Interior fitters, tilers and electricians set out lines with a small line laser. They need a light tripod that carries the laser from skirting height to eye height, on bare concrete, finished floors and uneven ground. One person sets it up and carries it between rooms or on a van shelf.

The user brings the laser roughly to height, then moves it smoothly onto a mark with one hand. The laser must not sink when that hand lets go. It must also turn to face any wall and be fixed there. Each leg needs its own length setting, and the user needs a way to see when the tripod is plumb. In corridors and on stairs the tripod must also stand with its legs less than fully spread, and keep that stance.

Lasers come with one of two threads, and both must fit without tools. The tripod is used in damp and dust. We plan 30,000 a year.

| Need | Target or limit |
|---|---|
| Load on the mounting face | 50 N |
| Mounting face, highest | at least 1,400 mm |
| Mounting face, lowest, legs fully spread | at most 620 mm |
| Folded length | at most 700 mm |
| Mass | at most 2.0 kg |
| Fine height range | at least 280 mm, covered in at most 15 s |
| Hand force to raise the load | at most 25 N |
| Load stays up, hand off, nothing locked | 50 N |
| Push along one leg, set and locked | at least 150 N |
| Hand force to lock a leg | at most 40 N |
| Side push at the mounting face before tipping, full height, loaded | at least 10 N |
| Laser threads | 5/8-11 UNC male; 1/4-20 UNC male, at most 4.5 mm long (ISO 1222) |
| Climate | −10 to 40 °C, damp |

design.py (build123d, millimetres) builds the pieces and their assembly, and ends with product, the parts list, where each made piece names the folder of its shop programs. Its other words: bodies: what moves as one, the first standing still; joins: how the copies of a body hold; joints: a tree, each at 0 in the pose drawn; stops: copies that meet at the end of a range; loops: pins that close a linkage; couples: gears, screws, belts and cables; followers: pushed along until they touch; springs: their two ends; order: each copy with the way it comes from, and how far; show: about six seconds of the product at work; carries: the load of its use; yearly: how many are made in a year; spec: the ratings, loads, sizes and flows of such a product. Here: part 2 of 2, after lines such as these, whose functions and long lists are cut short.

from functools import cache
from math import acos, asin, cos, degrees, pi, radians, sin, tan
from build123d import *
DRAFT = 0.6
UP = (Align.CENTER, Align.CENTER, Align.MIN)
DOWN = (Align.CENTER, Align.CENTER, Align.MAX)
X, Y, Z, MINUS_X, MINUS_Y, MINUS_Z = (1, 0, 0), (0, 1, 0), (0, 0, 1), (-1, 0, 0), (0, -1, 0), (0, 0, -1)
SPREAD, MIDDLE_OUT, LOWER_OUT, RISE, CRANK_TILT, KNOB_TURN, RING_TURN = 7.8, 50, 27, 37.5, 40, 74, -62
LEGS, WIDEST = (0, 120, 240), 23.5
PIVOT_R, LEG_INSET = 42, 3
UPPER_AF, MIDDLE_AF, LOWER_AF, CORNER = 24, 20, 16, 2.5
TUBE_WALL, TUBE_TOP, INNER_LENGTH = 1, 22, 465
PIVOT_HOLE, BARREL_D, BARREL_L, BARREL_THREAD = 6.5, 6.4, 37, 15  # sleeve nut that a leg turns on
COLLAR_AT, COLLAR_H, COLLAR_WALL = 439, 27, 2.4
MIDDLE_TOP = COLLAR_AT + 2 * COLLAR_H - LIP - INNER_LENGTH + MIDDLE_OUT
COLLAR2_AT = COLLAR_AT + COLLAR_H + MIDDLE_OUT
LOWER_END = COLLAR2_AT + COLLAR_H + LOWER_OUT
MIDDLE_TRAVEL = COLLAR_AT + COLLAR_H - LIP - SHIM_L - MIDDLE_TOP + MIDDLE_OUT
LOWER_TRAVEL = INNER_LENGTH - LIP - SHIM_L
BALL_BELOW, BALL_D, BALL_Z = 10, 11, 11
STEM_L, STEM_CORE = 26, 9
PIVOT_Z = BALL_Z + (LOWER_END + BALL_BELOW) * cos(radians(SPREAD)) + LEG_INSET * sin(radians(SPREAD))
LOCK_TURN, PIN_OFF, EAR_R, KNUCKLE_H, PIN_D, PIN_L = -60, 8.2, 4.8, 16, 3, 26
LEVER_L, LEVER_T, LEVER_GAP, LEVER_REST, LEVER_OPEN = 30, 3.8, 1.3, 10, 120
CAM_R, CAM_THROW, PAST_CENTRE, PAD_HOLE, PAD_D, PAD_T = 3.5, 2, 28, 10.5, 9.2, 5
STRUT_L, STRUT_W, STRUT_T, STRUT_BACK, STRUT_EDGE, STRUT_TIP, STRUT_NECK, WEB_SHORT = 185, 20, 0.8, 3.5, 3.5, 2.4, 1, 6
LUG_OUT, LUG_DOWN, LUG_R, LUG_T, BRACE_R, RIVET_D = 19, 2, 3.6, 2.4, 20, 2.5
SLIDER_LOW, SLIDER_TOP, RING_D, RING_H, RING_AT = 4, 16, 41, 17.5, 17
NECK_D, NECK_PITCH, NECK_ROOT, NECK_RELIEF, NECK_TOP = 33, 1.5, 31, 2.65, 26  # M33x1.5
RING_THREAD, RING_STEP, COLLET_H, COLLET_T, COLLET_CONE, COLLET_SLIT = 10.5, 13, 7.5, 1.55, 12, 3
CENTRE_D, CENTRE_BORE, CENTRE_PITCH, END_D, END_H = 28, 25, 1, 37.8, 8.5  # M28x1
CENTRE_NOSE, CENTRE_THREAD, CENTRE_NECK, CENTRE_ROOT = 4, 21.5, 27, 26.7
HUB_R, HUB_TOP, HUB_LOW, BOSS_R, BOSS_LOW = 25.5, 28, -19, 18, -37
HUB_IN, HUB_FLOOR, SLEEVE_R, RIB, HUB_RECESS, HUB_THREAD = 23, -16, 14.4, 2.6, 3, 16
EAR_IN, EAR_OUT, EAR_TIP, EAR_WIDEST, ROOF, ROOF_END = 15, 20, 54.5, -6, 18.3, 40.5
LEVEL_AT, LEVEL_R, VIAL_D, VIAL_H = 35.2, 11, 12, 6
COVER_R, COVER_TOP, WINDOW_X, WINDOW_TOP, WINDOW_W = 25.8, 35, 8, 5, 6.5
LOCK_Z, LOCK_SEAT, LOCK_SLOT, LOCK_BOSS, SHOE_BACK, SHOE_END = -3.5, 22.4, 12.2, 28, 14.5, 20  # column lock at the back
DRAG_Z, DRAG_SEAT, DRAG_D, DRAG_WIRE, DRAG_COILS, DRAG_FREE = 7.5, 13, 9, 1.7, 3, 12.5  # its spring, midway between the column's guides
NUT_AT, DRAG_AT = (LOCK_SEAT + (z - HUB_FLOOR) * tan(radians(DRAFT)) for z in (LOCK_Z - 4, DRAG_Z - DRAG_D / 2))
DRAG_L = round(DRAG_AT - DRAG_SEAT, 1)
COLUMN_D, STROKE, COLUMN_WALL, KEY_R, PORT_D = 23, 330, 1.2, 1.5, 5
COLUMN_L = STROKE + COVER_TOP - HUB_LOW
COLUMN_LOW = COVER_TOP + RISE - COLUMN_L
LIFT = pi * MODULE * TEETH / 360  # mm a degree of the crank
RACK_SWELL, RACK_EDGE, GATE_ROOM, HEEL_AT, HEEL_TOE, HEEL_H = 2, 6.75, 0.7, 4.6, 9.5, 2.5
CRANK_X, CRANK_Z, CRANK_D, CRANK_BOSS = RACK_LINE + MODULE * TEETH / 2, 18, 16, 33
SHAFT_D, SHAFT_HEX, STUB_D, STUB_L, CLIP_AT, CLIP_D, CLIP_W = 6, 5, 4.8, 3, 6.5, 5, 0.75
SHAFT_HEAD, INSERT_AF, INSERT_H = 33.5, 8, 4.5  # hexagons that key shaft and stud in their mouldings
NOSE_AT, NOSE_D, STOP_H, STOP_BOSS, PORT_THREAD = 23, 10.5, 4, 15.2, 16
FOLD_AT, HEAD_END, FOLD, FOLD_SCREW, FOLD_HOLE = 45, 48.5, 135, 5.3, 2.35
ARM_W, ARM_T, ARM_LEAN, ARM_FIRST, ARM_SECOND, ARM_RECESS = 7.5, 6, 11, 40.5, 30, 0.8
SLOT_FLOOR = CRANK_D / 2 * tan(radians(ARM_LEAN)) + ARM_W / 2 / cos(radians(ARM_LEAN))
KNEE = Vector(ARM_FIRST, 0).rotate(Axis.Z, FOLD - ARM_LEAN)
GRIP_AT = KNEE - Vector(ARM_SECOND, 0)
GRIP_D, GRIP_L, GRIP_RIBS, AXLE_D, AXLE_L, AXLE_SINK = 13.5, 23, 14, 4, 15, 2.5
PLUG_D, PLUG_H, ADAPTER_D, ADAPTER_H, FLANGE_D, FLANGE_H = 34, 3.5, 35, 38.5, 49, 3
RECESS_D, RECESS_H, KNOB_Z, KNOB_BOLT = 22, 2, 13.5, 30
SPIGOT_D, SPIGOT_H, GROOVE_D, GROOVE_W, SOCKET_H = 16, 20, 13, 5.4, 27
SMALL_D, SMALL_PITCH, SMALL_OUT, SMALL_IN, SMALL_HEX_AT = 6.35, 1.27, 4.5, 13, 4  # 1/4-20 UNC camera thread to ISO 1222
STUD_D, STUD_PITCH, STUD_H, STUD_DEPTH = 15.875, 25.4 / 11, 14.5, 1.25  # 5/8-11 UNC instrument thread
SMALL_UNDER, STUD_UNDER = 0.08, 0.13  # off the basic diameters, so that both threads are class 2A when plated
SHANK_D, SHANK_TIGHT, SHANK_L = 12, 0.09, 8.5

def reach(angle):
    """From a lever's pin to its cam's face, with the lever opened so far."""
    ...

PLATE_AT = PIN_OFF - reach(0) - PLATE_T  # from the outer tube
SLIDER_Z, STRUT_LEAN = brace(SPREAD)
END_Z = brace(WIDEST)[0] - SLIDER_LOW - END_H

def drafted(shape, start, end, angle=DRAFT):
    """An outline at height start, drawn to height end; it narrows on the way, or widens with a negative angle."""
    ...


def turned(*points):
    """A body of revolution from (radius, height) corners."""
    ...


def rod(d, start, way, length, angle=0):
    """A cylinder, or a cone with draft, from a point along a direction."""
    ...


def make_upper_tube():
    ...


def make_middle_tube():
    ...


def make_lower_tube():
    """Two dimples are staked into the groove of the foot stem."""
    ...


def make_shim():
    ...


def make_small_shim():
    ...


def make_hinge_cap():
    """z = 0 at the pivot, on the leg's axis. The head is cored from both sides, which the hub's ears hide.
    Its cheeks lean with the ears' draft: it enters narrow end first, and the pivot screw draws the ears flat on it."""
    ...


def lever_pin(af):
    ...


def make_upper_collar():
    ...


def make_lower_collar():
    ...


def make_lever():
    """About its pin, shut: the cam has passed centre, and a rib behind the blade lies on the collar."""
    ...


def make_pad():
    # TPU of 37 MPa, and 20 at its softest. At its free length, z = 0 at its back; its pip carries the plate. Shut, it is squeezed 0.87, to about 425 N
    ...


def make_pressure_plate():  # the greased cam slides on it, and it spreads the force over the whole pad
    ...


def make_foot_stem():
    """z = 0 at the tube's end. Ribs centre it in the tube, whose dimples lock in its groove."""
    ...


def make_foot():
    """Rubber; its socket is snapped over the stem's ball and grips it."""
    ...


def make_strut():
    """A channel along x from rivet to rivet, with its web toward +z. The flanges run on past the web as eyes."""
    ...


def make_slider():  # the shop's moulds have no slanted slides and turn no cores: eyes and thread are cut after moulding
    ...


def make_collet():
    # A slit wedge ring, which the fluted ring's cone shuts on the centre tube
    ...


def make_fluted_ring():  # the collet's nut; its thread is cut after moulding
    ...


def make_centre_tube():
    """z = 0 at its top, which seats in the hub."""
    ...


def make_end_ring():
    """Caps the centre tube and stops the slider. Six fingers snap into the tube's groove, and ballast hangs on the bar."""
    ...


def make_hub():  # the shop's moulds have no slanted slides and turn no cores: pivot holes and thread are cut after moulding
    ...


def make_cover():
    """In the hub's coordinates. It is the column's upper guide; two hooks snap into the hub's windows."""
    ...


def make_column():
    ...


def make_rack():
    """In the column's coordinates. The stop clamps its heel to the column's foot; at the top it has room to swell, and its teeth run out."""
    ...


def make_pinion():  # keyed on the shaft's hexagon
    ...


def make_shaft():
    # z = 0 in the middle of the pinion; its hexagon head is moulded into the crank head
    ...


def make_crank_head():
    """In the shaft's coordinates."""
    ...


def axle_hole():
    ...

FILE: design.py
def make_crank_arm():
    """About its screw, swung out: y is the crank's axis, and the heel stands on the floor of the head's slot."""
    eye, lean = SLOT_FLOOR - 0.2, FOLD - ARM_LEAN
    with BuildSketch() as outline:
        SlotCenterPoint(KNEE / 2, KNEE, ARM_W)
        SlotCenterPoint((KNEE + GRIP_AT) / 2, KNEE, ARM_W)
        Circle(eye)
        Polygon((-4.5, -SLOT_FLOOR), (0, -eye + 0.1), (0, 0), (-eye + 0.1, 0), align=None)
    with BuildSketch() as boss:
        with Locations(GRIP_AT):
            Rectangle(14, ARM_W + 0.1)
    with BuildSketch() as near:
        with Locations(KNEE - (ARM_SECOND / 2 - 1.5, 0)):
            RectangleRounded(17, 3.6, 0.8)
    with BuildSketch() as far:
        with Locations(KNEE * 0.57):
            RectangleRounded(31, 3.6, 0.8, rotation=lean)
    with BuildPart() as p:
        add(drafted(boss.sketch, 0, 7))
        add(rod(12, GRIP_AT - (0, ARM_W), Y, 2 * ARM_W), mode=Mode.INTERSECT)
        add(drafted(outline.sketch, 0, ARM_T / 2))
        add(drafted(near.sketch, ARM_T / 2, ARM_T / 2 - ARM_RECESS, 2), mode=Mode.SUBTRACT)
        mirror(about=Plane.XY)
        add(drafted(far.sketch, ARM_T / 2, ARM_T / 2 - ARM_RECESS, 2), mode=Mode.SUBTRACT)
        Cylinder(FOLD_HOLE / 2, ARM_T, mode=Mode.SUBTRACT)
        add(axle_hole(), mode=Mode.SUBTRACT)
    return p.part


def make_grip():
    floor = AXLE_L + AXLE_SINK - ARM_W - 0.3
    with BuildPart() as p:
        add(turned((0, 0), (9.2, 0), (9.8, 0.8), (9.7, 2), (GRIP_D / 2 + 0.8, 2.6), (GRIP_D / 2 + 0.2, 3.5), (GRIP_D / 2, GRIP_L - 0.5),
                   (GRIP_D / 2 - 0.5, GRIP_L), (0, GRIP_L)))
        with Locations((0, 0, 3.5)):
            with PolarLocations(GRIP_D / 2 + 0.1, GRIP_RIBS):
                Cone(0.7, 0.9, GRIP_L - 3.5, align=UP, mode=Mode.SUBTRACT)
        add(turned((0, 0), (AXLE_D / 2 + 0.2, 0), (AXLE_D / 2 + 0.1, floor), (4, floor), (4.2, GRIP_L), (0, GRIP_L)), mode=Mode.SUBTRACT)
    return p.part


def heel_room():
    with BuildPart() as p:
        with Locations((HEEL_AT - 0.1, 0, 0)):
            Box(10, 2 * HEEL_TOE + 0.4, HEEL_H, align=(Align.MIN, Align.CENTER, Align.MAX))
        Cylinder(STOP_BOSS / 2, HEEL_H, align=DOWN, mode=Mode.SUBTRACT)
    return p.part


def make_column_stop():
    # Runs in the centre tube, holds the rack's heel beside a full boss for its screw, and meets the hub at the top of the stroke
    out = CENTRE_BORE / 2 - 0.2
    with BuildPart() as p:
        add(turned((3.35, 0), (out, 0), (out, -3), (out - 0.6, -STOP_H), (3.3, -STOP_H)))
        add(heel_room(), mode=Mode.SUBTRACT)
    return p.part


def make_lock_shoe():
    # In the hub's coordinates. It fills its slot from the floor to the cover, and its pockets keep the nut and the spring.
    # The spring presses it on the column at all times, the lock screw's tip harder
    back, low, high = Plane.YZ.offset(-SHOE_END), HUB_FLOOR + 0.05, HUB_TOP + 1.85
    with BuildPart() as p:
        with BuildSketch(back):
            with Locations((0, (low + high) / 2)):
                RectangleRounded(LOCK_SLOT - 0.2, high - low, 0.8)
        extrude(amount=SHOE_END - 9, taper=DRAFT)
        Cylinder(COLUMN_D / 2, 2 * COVER_TOP, mode=Mode.SUBTRACT)
        with BuildSketch(back):
            with Locations((0, LOCK_Z)):
                RegularPolygon(4.15, 6, major_radius=False)
        extrude(amount=SHOE_END - SHOE_BACK, taper=DRAFT, mode=Mode.SUBTRACT)
        with BuildSketch(back):
            with Locations((0, DRAG_Z)):
                Circle(DRAG_D / 2 + 0.25)
            for start, end in ((low + 1.8, LOCK_Z - 6.3), (DRAG_Z + 6.5, high - 1.8)):
                with Locations((0, (start + end) / 2)):
                    RectangleRounded(LOCK_SLOT - 3.8, end - start, 0.8)
        extrude(amount=SHOE_END - DRAG_SEAT, taper=DRAFT, mode=Mode.SUBTRACT)
    return p.part


def make_drag_spring():
    # 180 N as fitted: about 97 N of drag, so that the column stays up under its load while the lock is open
    out, inside = DRAG_D / 2, DRAG_D / 2 - DRAG_WIRE
    return turned((inside, 0), (out, 0), (out, DRAG_L), (inside, DRAG_L))


# ---------------------------------------------------------------- mount

def make_small_stud():
    # 1/4-20 UNC at both ends, in the plug's coordinates; its hexagon keys the plug
    with BuildPart() as p:
        add(rod(SMALL_D, (0, 0, -SMALL_IN), Z, SMALL_IN + PLUG_H + SPIGOT_H + SMALL_OUT))
        with BuildSketch(Plane.XY.offset(SMALL_HEX_AT)):
            RegularPolygon(INSERT_AF / 2, 6, major_radius=False)
        extrude(amount=INSERT_H)
    return p.part


def make_plug():
    """Moulded round the 1/4 inch stud, which screws into the column. The side screw bears in its groove, between two lands of one diameter."""
    spigot, groove, top = SPIGOT_D / 2 - 0.05, GROOVE_D / 2, PLUG_H + SPIGOT_H
    low, high = PLUG_H + KNOB_Z - GROOVE_W / 2, PLUG_H + KNOB_Z + GROOVE_W / 2
    with BuildPart() as p:
        add(turned((0, 0), (PLUG_D / 2 - 0.6, 0), (PLUG_D / 2, 0.8), (PLUG_D / 2, PLUG_H), (spigot, PLUG_H), (spigot, low - 0.6), (groove, low),
                   (groove, high), (spigot, high + 0.6), (spigot, top - 0.6), (spigot - 0.4, top), (0, top)))
        add(make_small_stud(), mode=Mode.SUBTRACT)
    return p.part


def make_adapter():
    body, flange, under, socket_r = ADAPTER_D / 2, FLANGE_D / 2, ADAPTER_H - FLANGE_H, SPIGOT_D / 2 + 0.05
    with BuildPart() as p:
        add(turned((socket_r, 0), (body - 0.5, 0), (body, 0.5), (body, under), (flange - 0.3, under), (flange, under + 0.3), (flange, ADAPTER_H - 0.3),
                   (flange - 0.3, ADAPTER_H),
                   (RECESS_D / 2, ADAPTER_H), (RECESS_D / 2, ADAPTER_H - RECESS_H), (SHANK_D / 2, ADAPTER_H - RECESS_H), (SHANK_D / 2, SOCKET_H),
                   (socket_r, SOCKET_H)))
        add(rod(5, (0, 0, KNOB_Z), X, body), mode=Mode.SUBTRACT)  # M5
    return p.part


def make_stud():
    """z = 0 at its shoulder. The knurled shank is pressed into the adapter."""
    out, shank = (STUD_D - STUD_UNDER) / 2, (SHANK_D + SHANK_TIGHT) / 2
    root = out - STUD_DEPTH
    flat, flank = STUD_PITCH / 8, STUD_PITCH / 8 + (STUD_DEPTH + 0.1) * tan(pi / 6)
    with BuildPart() as groove:
        with BuildLine():
            Helix(STUD_PITCH, STUD_PITCH, root)
        with BuildSketch(Plane.XZ):
            Polygon((root, -flat), (out + 0.1, -flank), (out + 0.1, flank), (root, flat), align=None)
        sweep(is_frenet=True)
    with BuildPart() as p:
        add(turned((0, -SHANK_L), (shank - 0.5, -SHANK_L), (shank, 0.5 - SHANK_L), (shank, 0), (out, 0), (out, STUD_H - 1.5), (out - 1.5, STUD_H), (0, STUD_H)))
        for k in range(-1, int(STUD_H / STUD_PITCH) + 2):
            add(Pos(0, 0, k * STUD_PITCH) * groove.part, mode=Mode.SUBTRACT)
    return p.part


def make_knob():
    """A wing knob moulded over the head of a hexagon bolt, in the bolt's coordinates."""
    with BuildSketch() as wings:
        Polygon((0, 7.2), (-14.3, 3.2), (-14.3, -3.2), (0, -7.2), (14.3, -3.2), (14.3, 3.2), align=None)
        fillet(wings.vertices(), 3)
    with BuildPart() as p:
        add(drafted(wings.sketch, -6, 6, 1.5))
        with Locations((0, 0, -54)):
            Sphere(59.8, mode=Mode.INTERSECT)
        fillet(p.faces().filter_by(GeomType.SPHERE).edges(), 1)
        add(rod(10.5, (0, 0, -6), MINUS_Z, 1.2, 10))
        for x in (9, -9):
            add(rod(4.8, (x, 0, -6), Z, 8.5, 2), mode=Mode.SUBTRACT)
        add(make_bolt(), mode=Mode.SUBTRACT)
    return p.part


# ---------------------------------------------------------------- bought parts

def make_bolt():
    """ISO 4017 M5"""
    with BuildPart() as p:
        with BuildSketch():
            RegularPolygon(4, 6, major_radius=False)
        extrude(amount=3.5)
        Cylinder(2.5, KNOB_BOLT, align=DOWN)
    return p.part


def make_nut():
    """ISO 4032 M5"""
    with BuildPart() as p:
        with BuildSketch():
            RegularPolygon(4, 6, major_radius=False)
            Circle(2.5, mode=Mode.SUBTRACT)
        extrude(amount=4.7)
    return p.part


def make_screw(d, length, head, high):
    """Pan head with a cross recess."""
    with BuildPart() as p:
        Cylinder(head / 2, high, align=UP)
        fillet(p.edges().sort_by(Axis.Z)[-1], high * 0.55)
        Cylinder(d / 2, length, align=DOWN)
        with Locations((0, 0, high)):
            with PolarLocations(0, 2, angular_range=180):
                Box(head / 2, d / 5, high, mode=Mode.SUBTRACT)
    return p.part


def make_rivet(d, grip):  # semi-tubular, rolled over so lightly that the joint turns; drawn solid
    with BuildPart() as p:
        with BuildSketch(Plane.XZ):
            with BuildLine():
                Polyline((0.875 * d, 0), (d / 2, 0), (d / 2, -grip), (0.875 * d, -grip))
                TangentArc((0, 0.6 * d), (0.875 * d, 0), tangent=(1, 0))
                TangentArc((0, -grip - 0.6 * d), (0.875 * d, -grip), tangent=(1, 0))
                Line((0, 0.6 * d), (0, -grip - 0.6 * d))
            make_face()
        revolve(axis=Axis.Z)
    return p.part


def make_clip():
    """DIN 6799 5"""
    with BuildPart() as p:
        with BuildSketch():
            Circle(5.5)
            Circle(CLIP_D / 2, mode=Mode.SUBTRACT)
            Polygon((0, -1.4), (6, -3.2), (6, 3.2), (0, 1.4), align=None, mode=Mode.SUBTRACT)
        extrude(amount=0.7)
    return p.part


def make_sleeve_nut():
    """The axle of a leg: a plain barrel through both ears, with the head of the M5 screw that draws it tight."""
    with BuildPart() as p:
        add(make_screw(5, 12, 9.5, 3.7))
        Cylinder(BARREL_D / 2, BARREL_L, align=DOWN)
        add(rod(5, (0, 0, -BARREL_L), Z, BARREL_THREAD), mode=Mode.SUBTRACT)
    return p.part


def make_lever_pin():
    """ISO 8750 coiled spring pin, as fitted"""
    return turned((0.8, 0), (PIN_D / 2, 0), (PIN_D / 2, -PIN_L), (0.8, -PIN_L))


def make_vial():
    with BuildPart() as p:
        Cylinder(VIAL_D / 2, VIAL_H, align=UP)
        fillet(p.edges().sort_by(Axis.Z)[-1], 0.8)
    return p.part


# ---------------------------------------------------------------- places

HUB = Pos(0, 0, PIVOT_Z) * Rot(0, 0, -90)
SIDES = [HUB * Rot(0, 0, turn) for turn in LEGS]
PIVOTS = [side * Pos(PIVOT_R, 0, 0) for side in SIDES]
LEG = [pivot * Rot(0, -SPREAD, 0) * Pos(-LEG_INSET, 0, 0) for pivot in PIVOTS]
LOCKS = [(leg * Pos(0, 0, -at), af) for at, af in ((COLLAR_AT, UPPER_AF), (COLLAR2_AT, MIDDLE_AF)) for leg in LEG]
PINS = [lock * Pos(lever_pin(af)) for lock, af in LOCKS]
PADS = [lock * Rot(0, 0, LOCK_TURN) * Pos(af / 2 + PLATE_AT, 0, -COLLAR_H / 2) * Rot(0, 90, 0) for lock, af in LOCKS]
SLIDING = [(leg * Pos(0, 0, -top), af) for top, af in ((MIDDLE_TOP, MIDDLE_AF), (LOWER_END - INNER_LENGTH, LOWER_AF)) for leg in LEG]
BALLS = [(leg * Pos(0, 0, -LOWER_END - BALL_BELOW)).position for leg in LEG]
SLIDER = HUB * Pos(0, 0, SLIDER_Z)
STRUTS = [side * Pos(BRACE_R, 0, SLIDER_Z) * Rot(0, 90 - STRUT_LEAN, 0) for side in SIDES]
COLUMN = HUB * Pos(0, 0, COLUMN_LOW)
PLUG = COLUMN * Pos(0, 0, COLUMN_L)
ADAPTER = PLUG * Pos(0, 0, PLUG_H) * Rot(0, 0, KNOB_TURN)
SIDE_KNOB = ADAPTER * Pos(GROOVE_D / 2 + KNOB_BOLT, 0, KNOB_Z) * Rot(0, 90, 0)
LOCK_KNOB = HUB * Pos(-SHOE_BACK - KNOB_BOLT, 0, LOCK_Z) * Rot(0, -90, 0)
DRAG = HUB * Pos(-DRAG_SEAT, 0, DRAG_Z) * Rot(0, -90, 0)
SHAFT = HUB * Pos(CRANK_X, 0, CRANK_Z) * Rot(90, 0, 0)

CRANK = SHAFT * Rot(0, 0, CRANK_TILT - 90)
ARM = CRANK * Pos(0, 0, FOLD_AT) * Rot(90, 0, 0) * Rot(0, 0, -FOLD)
GRIP = ARM * Pos(GRIP_AT + (0, ARM_W / 2 + 0.2)) * Rot(-90, 0, 0)
ACROSS = Rot(-90, 0, 0)

if __name__ == "__main__":
    cap, upper, middle, lower = make_hinge_cap(), make_upper_tube(), make_middle_tube(), make_lower_tube()
    shim, small_shim, stem, foot = make_shim(), make_small_shim(), make_foot_stem(), make_foot()
    upper_collar, lower_collar, lever, pad, plate = make_upper_collar(), make_lower_collar(), make_lever(), make_pad(), make_pressure_plate()
    strut, knob, bolt, sleeve_nut, pivot_screw = make_strut(), make_knob(), make_bolt(), make_sleeve_nut(), make_screw(5, 12, 9.5, 3.7)
    spring_pin, strut_rivet = make_lever_pin(), make_rivet(RIVET_D, STRUT_W)
    assembly = Compound(children=[
        HUB * make_hub(),  # Hub-1

        HUB * make_cover(),  # Cover-1
        SIDES[1] * Pos(LEVEL_AT, 0, HUB_TOP - VIAL_H) * make_vial(),  # Bubble level-1
        HUB * Pos(0, 0, HUB_LOW) * make_centre_tube(),  # Centre tube-1
        HUB * Pos(0, 0, END_Z) * make_end_ring(),  # End ring-1
        HUB * make_lock_shoe(),  # Lock shoe-1
        DRAG * make_drag_spring(),  # Drag spring-1
        HUB * Pos(-NUT_AT, 0, LOCK_Z) * Rot(0, 90, 0) * Rot(0, 0, 30) * make_nut(),  # Lock nut-1
        *[place * knob for place in (SIDE_KNOB, LOCK_KNOB)],  # Knob
        *[place * bolt for place in (SIDE_KNOB, LOCK_KNOB)],  # Knob bolt
        COLUMN * make_column(),  # Column-1
        COLUMN * make_rack(),  # Rack-1
        COLUMN * make_column_stop(),  # Column stop-1
        COLUMN * Pos(0, 0, -STOP_H) * Rot(180, 0, 0) * make_screw(6, 16, 12, 4.6),  # Stop screw-1
        PLUG * make_plug(),  # Plug-1
        PLUG * make_small_stud(),  # Small stud-1
        ADAPTER * make_adapter(),  # Adapter-1
        ADAPTER * Pos(0, 0, ADAPTER_H - RECESS_H) * make_stud(),  # Stud-1
        CRANK * make_pinion(),  # Pinion-1
        CRANK * make_shaft(),  # Shaft-1
        SHAFT * Pos(0, 0, CLIP_AT + 0.025) * Rot(0, 0, -90) * make_clip(),  # Clip-1
        CRANK * make_crank_head(),  # Crank head-1
        CRANK * Pos(0, FOLD_SCREW, FOLD_AT) * ACROSS * make_screw(2.2, 13, 4.2, 1.8),  # Fold screw-1
        ARM * make_crank_arm(),  # Crank arm-1
        GRIP * make_grip(),  # Grip-1
        ARM * Pos(GRIP_AT + (0, AXLE_SINK - ARM_W / 2 + AXLE_L)) * ACROSS * make_rivet(AXLE_D, AXLE_L),  # Grip rivet-1
        SLIDER * make_slider(),  # Slider-1
        SLIDER * Pos(0, 0, NECK_TOP) * make_collet(),  # Collet-1
        SLIDER * Pos(0, 0, RING_AT) * Rot(0, 0, RING_TURN) * make_fluted_ring(),  # Fluted ring-1
        *[place * strut for place in STRUTS],  # Strut
        *[place * Pos(x, STRUT_W / 2, 0) * ACROSS * strut_rivet for x in (0, STRUT_L) for place in STRUTS],  # Strut rivet
        *[pivot * Rot(0, 0, 180) * Pos(0, EAR_OUT - 1, 0) * ACROSS * sleeve_nut for pivot in PIVOTS],  # Sleeve nut
        *[pivot * Pos(0, EAR_OUT - 1, 0) * ACROSS * pivot_screw for pivot in PIVOTS],  # Pivot screw
        *[leg * cap for leg in LEG],  # Hinge cap
        *[leg * Pos(0, 0, -TUBE_TOP) * upper for leg in LEG],  # Upper tube
        *[top * middle for top, af in SLIDING[:3]],  # Middle tube
        *[top * lower for top, af in SLIDING[3:]],  # Lower tube
        *[top * Rot(0, 0, LOCK_TURN + turn) * shim for turn in (0, 180) for top, af in SLIDING[:3]],  # Shim
        *[top * Rot(0, 0, LOCK_TURN + turn) * small_shim for turn in (0, 180) for top, af in SLIDING[3:]],  # Small shim
        *[lock * upper_collar for lock, af in LOCKS[:3]],  # Upper collar
        *[lock * lower_collar for lock, af in LOCKS[3:]],  # Lower collar
        *[place * pad for place in PADS],  # Pad
        *[place * plate for place in PADS],  # Pressure plate
        *[pin * Pos(0, 0, -COLLAR_H / 2) * lever for pin in PINS],  # Lever
        *[pin * spring_pin for pin in PINS],  # Lever pin
        *[leg * Pos(0, 0, -LOWER_END) * stem for leg in LEG],  # Foot stem
        *[Pos(ball.X, ball.Y, 0) * foot for ball in BALLS],  # Foot
    ])


# ---------------------------------------------------------------- product

def made(name, material, finish, **more):
    return {name: {"folder": name.lower().replace(" ", "_"), "material": material, "finish": finish, **more}}


def thread(male, d, pitch, start, end):
    return {"male": male, "d": d, "pitch": pitch, "from": start, "to": end}


def way(place, local=Z, length=1):
    """A direction of a place, in the product's frame."""
    return list(((place * Pos(local)).position - place.position) * length)


def joint(name, kind, on, place, axis=Z, **more):
    """A joint that moves the body of the same name."""
    return {"name": name, "type": kind, "on": on, "moves": name, "at": list(place.position), "axis": way(place, axis), **more}


def put(copies, place, local, travel):
    return {"put": copies.split(", "), "from": way(place, local), "travel": travel}


def stop(name, at, *between):
    return {"joint": name, "at": at, "between": between}


NYLON, ALLOY, GREY, BLACK = "PA6-GF30", "aluminium 6063-T6", "#3a3a3c plastic", "#101011 anodised"
bodies = {
    "frame": ["Hub-1"],
    "column": ["Column-1", "Rack-1", "Column stop-1", "Stop screw-1", "Plug-1", "Small stud-1"],
    "adapter": ["Adapter-1", "Stud-1"],
    "side knob": ["Knob-1", "Knob bolt-1"],
    "lock knob": ["Knob-2", "Knob bolt-2"],
    "crank": ["Pinion-1", "Shaft-1", "Clip-1", "Crank head-1", "Fold screw-1"],
    "arm": ["Crank arm-1", "Grip rivet-1"],
    "grip": ["Grip-1"],
    "slider": ["Slider-1", "Collet-1"],
    "ring": ["Fluted ring-1"],
}
joins = [["Cover-1", "Hub-1", "snap"], ["Bubble level-1", "Hub-1", "glue"], ["End ring-1", "Centre tube-1", "snap"], ["Stud-1", "Adapter-1", "press"],
         ["Plug-1", "Small stud-1", "overmould"], ["Crank head-1", "Shaft-1", "overmould"], ["Clip-1", "Shaft-1", "snap"],
         ["Knob-1", "Knob bolt-1", "overmould"], ["Knob-2", "Knob bolt-2", "overmould"],
         ["Small stud-1", "Column-1", "glue"], ["Stop screw-1", "Column-1", "glue"], ["Centre tube-1", "Hub-1", "glue"]]  # thread locker
joints = [
    joint("lock knob", "screw", "frame", LOCK_KNOB, pitch=0.8, range=[0, (NUT_AT - SHOE_BACK) / 0.8 * 360], comes_out=True),
    joint("crank", "hinge", "frame", CRANK, range=[-RISE / LIFT, (STROKE - RISE) / LIFT], axis=MINUS_Z, after={"lock knob": 360, "arm": FOLD},
          holds_by=["Lock shoe-1", "Column-1"]),
    joint("arm", "hinge", "crank", ARM, range=[0, FOLD], holds_by="hand"),
    joint("grip", "hinge", "arm", GRIP),
    joint("column", "slide", "frame", HUB, holds_by=["Lock shoe-1", "Column-1"]),
    # With the side knob backed out two and a half turns, the adapter also lifts off and bares the 1/4 inch stud
    joint("adapter", "hinge", "column", ADAPTER, after={"side knob": 360}, holds_by=["Knob bolt-1", "Plug-1"]),
    joint("side knob", "screw", "adapter", SIDE_KNOB, pitch=0.8, range=[0, (ADAPTER_D - GROOVE_D) / 2 / 0.8 * 360], comes_out=True),
    joint("slider", "slide", "frame", SLIDER, holds_by=["Collet-1", "Centre tube-1"]),
    joint("ring", "screw", "slider", SLIDER, pitch=NECK_PITCH, range=[0, (NECK_TOP - RING_AT) / NECK_PITCH * 360], comes_out=True,
          holds_by=["Fluted ring-1", "Collet-1"]),
]
stops = [stop("crank", -RISE / LIFT, "Plug-1", "Cover-1"), stop("crank", (STROKE - RISE) / LIFT, "Column stop-1", "Hub-1"),
         stop("arm", 0, "Crank arm-1", "Crank head-1"), stop("arm", FOLD, "Crank arm-1", "Crank head-1"),
         stop("leg 1", -SPREAD, "Strut-1", "End ring-1"), stop("leg 1", WIDEST - SPREAD, "Slider-1", "End ring-1")]
loops, followers, leg_groups, leg_steps = [], [], [], []
for k, leg in enumerate(LEG):
    a, b = k + 1, k + 4  # the numbers of this leg's upper and lower lock
    bodies |= {
        f"leg {a}": [f"Upper tube-{a}", f"Hinge cap-{a}", f"Upper collar-{a}", f"Lever pin-{a}"],
        f"middle {a}": [f"Middle tube-{a}", f"Shim-{a}", f"Shim-{b}", f"Lower collar-{a}", f"Lever pin-{b}"],
        f"lower {a}": [f"Lower tube-{a}", f"Small shim-{a}", f"Small shim-{b}", f"Foot stem-{a}"],
        f"strut {a}": [f"Strut-{a}", f"Strut rivet-{a}", f"Strut rivet-{b}"], f"foot {a}": [f"Foot-{a}"]}
    # Each tube ends on a shoulder, which takes the load; a snap or two dimples take the pull of drawing the leg out
    joins += [[f"Hinge cap-{a}", f"Upper tube-{a}", "snap"], [f"Upper collar-{a}", f"Upper tube-{a}", "snap"],
              [f"Lower collar-{a}", f"Middle tube-{a}", "snap"], [f"Lower tube-{a}", f"Foot stem-{a}", "stake"],
              [f"Pivot screw-{a}", f"Sleeve nut-{a}", "glue"]]  # thread locker
    spreads = dict(range=[-SPREAD, WIDEST - SPREAD], after={"ring": 360}, lifted=True) if k == 0 else {}
    joints += [joint(f"leg {a}", "hinge", "frame", PIVOTS[k], MINUS_Y, holds_by=["Collet-1", "Centre tube-1"], **spreads),
               joint(f"strut {a}", "hinge", f"leg {a}", STRUTS[k] * Pos(STRUT_L, 0, 0), Y)]
    loops += [{"between": [f"strut {a}", "slider"], "at": list(STRUTS[k].position), "axis": way(STRUTS[k], Y)}]
    steps = []
    for n, on, name, collar_copy, below, out, travel in (
            (a, f"leg {a}", f"middle {a}", f"Upper collar-{a}", f"Lower collar-{a}", MIDDLE_OUT, MIDDLE_TRAVEL),
            (b, f"middle {a}", f"lower {a}", f"Lower collar-{a}", f"Foot stem-{a}", LOWER_OUT, LOWER_TRAVEL)):
        lock, window, (inner, near, far) = LOCKS[n - 1][0], PADS[n - 1], bodies[name][:3]
        bodies |= {f"lever {n}": [f"Lever-{n}"], f"pad {n}": [f"Pad-{n}", f"Pressure plate-{n}"]}
        joins += [[f"Lever pin-{n}", collar_copy, "press"], [f"Pad-{n}", f"Pressure plate-{n}", "press"], [near, inner, "press"], [far, inner, "press"]]
        joints += [joint(f"lever {n}", "hinge", on, PINS[n - 1], MINUS_Z, range=[0, LEVER_OPEN], holds_by=[f"Lever-{n}", f"Pressure plate-{n}"]),
                   joint(f"pad {n}", "slide", on, window, range=[reach(0) - reach(PAST_CENTRE), reach(0) - reach(LEVER_OPEN)]),
                   joint(name, "slide", on, lock, MINUS_Z, range=[-out, travel - out], after={f"lever {n}": LEVER_OPEN},
                         holds_by=[f"Pad-{n}", inner], lifted=True)]
        followers += [{"joint": f"pad {n}", "between": [f"Pressure plate-{n}", f"Lever-{n}"], "toward": 1}]
        stops += [stop(f"lever {n}", 0, f"Lever-{n}", collar_copy), stop(f"lever {n}", LEVER_OPEN, f"Lever-{n}", collar_copy),
                  stop(name, -out, below, collar_copy), stop(name, travel - out, far, collar_copy)]
        leg_groups += [{"group": name, "steps": [{"put": [inner]}, put(near, window, Z, 12), put(far, window, MINUS_Z, 12)]},
                       {"group": f"pad {n}", "steps": [{"put": [f"Pad-{n}"]}, put(f"Pressure plate-{n}", window, Z, 5)]}]
        steps += [put(collar_copy, leg, MINUS_Z, 40), put(f"@{name}", leg, Z, 560), put(f"@pad {n}", window, Z, 25), put(f"Lever-{n}", window, Z, 30),
                  put(f"Lever pin-{n}", leg, Z, 30)]
    # A foot also spins freely about its stem; the ranges are those of tilting to the floor
    joints += [joint(f"foot {a}", "ball", f"lower {a}", Pos(BALLS[k]) * Rot(0, 0, LEGS[k] - 90), Y,
                     range={"tilt": [-16, 16], "lean": [-16, 16], "turn": [-24, 16]},
                     holds_by=[f"Foot-{a}", f"Foot stem-{a}"], lifted=True)]
    leg_groups += [{"group": f"leg {a}", "steps": [{"put": [f"Upper tube-{a}"]}, *steps, put(f"Foot stem-{a}", leg, MINUS_Z, STEM_L + 8),
                                                   put(f"Foot-{a}", HUB, MINUS_Z, 15), put(f"Hinge cap-{a}", leg, Z, 35),
                                                   put(f"Strut-{a}", STRUTS[k], MINUS_X, 12), put(f"Strut rivet-{b}", leg, Y, 25)]}]
    leg_steps += [put(f"@leg {a}", SIDES[k], MINUS_Z, 50), put(f"Sleeve nut-{a}", leg, MINUS_Y, BARREL_L + 2), put(f"Pivot screw-{a}", leg, Y, 15),
                  put(f"Strut rivet-{a}", leg, Y, 25)]

product = {
    "name": "Crank-column tripod for laser levels",
    "yearly": 30000,
    "pieces": {
        **made("Hub", NYLON, GREY, threads=[thread(False, CENTRE_D, CENTRE_PITCH, [0, 0, BOSS_LOW], [0, 0, BOSS_LOW + HUB_THREAD])]),
        **made("Cover", NYLON, GREY),
        **made("Centre tube", ALLOY, BLACK, threads=[thread(True, CENTRE_D, CENTRE_PITCH, [0, 0, -CENTRE_NOSE], [0, 0, -CENTRE_THREAD])]),
        **made("End ring", "PP", GREY),
        **made("Lock shoe", NYLON, GREY),
        **made("Drag spring", "stainless steel 304", "stainless steel"),
        **made("Knob", NYLON, GREY),
        **made("Column", ALLOY, BLACK, threads=[thread(False, SMALL_D, SMALL_PITCH, [0, 0, COLUMN_L], [0, 0, COLUMN_L - PORT_THREAD])]),
        **made("Rack", NYLON, "black plastic"),
        **made("Column stop", "acetal (POM)", "black plastic"),
        **made("Plug", NYLON, "black plastic"),
        **made("Small stud", "cold-heading steel C10C", "zinc steel",
               threads=[thread(True, SMALL_D, SMALL_PITCH, [0, 0, -SMALL_IN], [0, 0, 1]),
                        thread(True, SMALL_D, SMALL_PITCH, [0, 0, PLUG_H + SPIGOT_H + SMALL_OUT], [0, 0, SMALL_HEX_AT + INSERT_H + 3])]),
        **made("Adapter", "aluminium 6061-T6", BLACK),
        **made("Stud", "free-cutting steel 11SMnPb30", "zinc steel"),
        **made("Pinion", "sintered steel", "steel"),
        **made("Shaft", "cold-heading steel C10C", "zinc steel"),
        **made("Crank head", NYLON, GREY),
        **made("Crank arm", NYLON, GREY),
        **made("Grip", NYLON, GREY),
        **made("Slider", NYLON, GREY, threads=[thread(True, NECK_D, NECK_PITCH, [0, 0, NECK_TOP], [0, 0, SLIDER_TOP + NECK_RELIEF])]),
        **made("Collet", "acetal (POM)", "black plastic", flexible=True),
        **made("Fluted ring", NYLON, GREY, threads=[thread(False, NECK_D, NECK_PITCH, [0, 0, 0], [0, 0, RING_THREAD])]),
        **made("Strut", "aluminium 5052-H32", BLACK),
        **made("Hinge cap", NYLON, GREY),
        **made("Upper tube", ALLOY, BLACK),
        **made("Middle tube", ALLOY, BLACK),
        **made("Lower tube", ALLOY, BLACK, set=True),
        **made("Shim", "PA6", "white plastic"),
        **made("Small shim", "PA6", "white plastic"),
        **made("Upper collar", NYLON, GREY),
        **made("Lower collar", NYLON, GREY),
        **made("Pad", "TPU", "black rubber"),
        **made("Pressure plate", "stainless spring steel 301", "stainless steel"),
        **made("Lever", NYLON, GREY),
        **made("Foot stem", NYLON, GREY),
        **made("Foot", "rubber EPDM", "black rubber"),
        "Bubble level": {"bought": "circular spirit level 12 x 6", "finish": "#a6e22e plastic", "material": "acrylic", "grams": 1},
        "Sleeve nut": {"bought": f"pan head sleeve nut M5, barrel {BARREL_D} x {BARREL_L}", "finish": "blackened steel", "material": "mild steel S235",
                       "grams": 9, "threads": [thread(False, 5, 0.8, [0, 0, -BARREL_L], [0, 0, BARREL_THREAD - BARREL_L])]},
        "Pivot screw": {"bought": "ISO7045 M5x12", "finish": "blackened steel"},
        "Stop screw": {"bought": "ISO7045 M6x16"},
        "Fold screw": {"bought": "TAPPING 2.2x13", "finish": "blackened steel"},
        "Knob bolt": {"bought": f"ISO4017 M5x{KNOB_BOLT}"},
        "Lock nut": {"bought": "ISO4032 M5"},
        "Clip": {"bought": "DIN6799 5"},
        "Lever pin": {"bought": f"coiled spring pin ISO 8750 {PIN_D} x {PIN_L}", "finish": "stainless steel", "material": "stainless steel 304", "grams": 0.8},
        "Strut rivet": {"bought": "RIVET 2.5x20"},
        "Grip rivet": {"bought": "RIVET 4x15"},
    },
    "bodies": bodies,
    "joins": joins,
    "joints": joints,
    "stops": stops,
    "loops": loops,
    "followers": followers,
    "springs": [{"copy": "Drag spring-1", "from": ["frame", list(DRAG.position)], "to": ["frame", list((DRAG * Pos(0, 0, DRAG_L)).position)]}],
    "couples": [{"follows": "column", "drive": "crank", "ratio": LIFT, "between": ["Rack-1", "Pinion-1"]}],

    # Plug, crank head and knobs are moulded in place on their inserts
    "order": [
        {"group": "column", "steps": [{"put": ["Column-1"]}, put("Rack-1", HUB, MINUS_Z, COLUMN_L + 5), put("Column stop-1", HUB, MINUS_Z, 10),
                                      put("Stop screw-1", HUB, MINUS_Z, 20)]},
        {"group": "arm", "steps": [{"put": ["Crank arm-1"]}, put("Grip-1", GRIP, Z, 10), put("Grip rivet-1", GRIP, MINUS_Z, 25)]},
        {"group": "crank", "steps": [{"put": ["Shaft-1"]}, put("Crank head-1", CRANK, Z, 20), put("@arm", CRANK, Z, 20), put("Fold screw-1", CRANK, Y, 16)]},
        {"group": "plug", "steps": [{"put": ["Small stud-1"]}, put("Plug-1", HUB, Z, 35)]},
        {"group": "adapter", "steps": [{"put": ["Adapter-1"]}, put("Stud-1", HUB, Z, 15)]},
        {"group": "side knob", "steps": [{"put": ["Knob bolt-1"]}, put("Knob-1", SIDE_KNOB, Z, 15)]},
        {"group": "lock knob", "steps": [{"put": ["Knob bolt-2"]}, put("Knob-2", LOCK_KNOB, Z, 15)]},
        {"group": "shoe", "steps": [{"put": ["Lock shoe-1"]}, put("Drag spring-1, Lock nut-1", DRAG, Z, 12)]},
        *leg_groups,
        {"put": ["Hub-1"]},
        put("Pinion-1", HUB, Z, 25), put("@crank", CRANK, Z, 45), put("Clip-1", HUB, Z, 20),
        put("@column", HUB, MINUS_Z, 120), put("@shoe", HUB, Z, 100), put("@lock knob", LOCK_KNOB, Z, 16),
        put("Cover-1", HUB, Z, 80), put("Centre tube-1", HUB, MINUS_Z, 320),
        put("Fluted ring-1", HUB, MINUS_Z, 160), put("Collet-1", HUB, MINUS_Z, 160), put("Slider-1", HUB, MINUS_Z, 150), put("End ring-1", HUB, MINUS_Z, 12),
        *leg_steps,
        put("@plug", HUB, Z, 20), put("@adapter", HUB, Z, 35), put("@side knob", SIDE_KNOB, Z, 16), put("Bubble level-1", HUB, Z, 10),
    ],
    "show": [
        {"move": {"ring": 360, "lock knob": 360, "arm": FOLD}, "seconds": 0.8},
        {"move": {"leg 1": WIDEST - SPREAD, **{f"foot {a}.turn": WIDEST - SPREAD for a in (1, 2, 3)}}, "seconds": 1.2},
        {"move": {f"lever {n}": LEVER_OPEN for n in range(1, 7)}, "seconds": 0.5},
        {"move": {f"{name} {a}": 200 for name in ("middle", "lower") for a in (1, 2, 3)}, "seconds": 1.2},
        {"move": {"ring": 0, **{f"lever {n}": 0 for n in range(1, 7)}}, "seconds": 0.5},
        {"move": {"crank": 1620}, "seconds": 2.2},
        {"move": {"lock knob": 0}, "seconds": 0.4},
    ],
    "carries": [{"on": ["Adapter-1"], "newtons": 50}],

    "spec": {"grams": 1600, "mates": [["Stud-1", "5/8-11"], ["Small stud-1", "1/4-20"]],
             "work": [{"drive": "crank", "by": "hand", "out": "column", "travel": STROKE, "newtons": 50}],
             "loads": [{"joint": "crank", "newtons": 50}]},
}
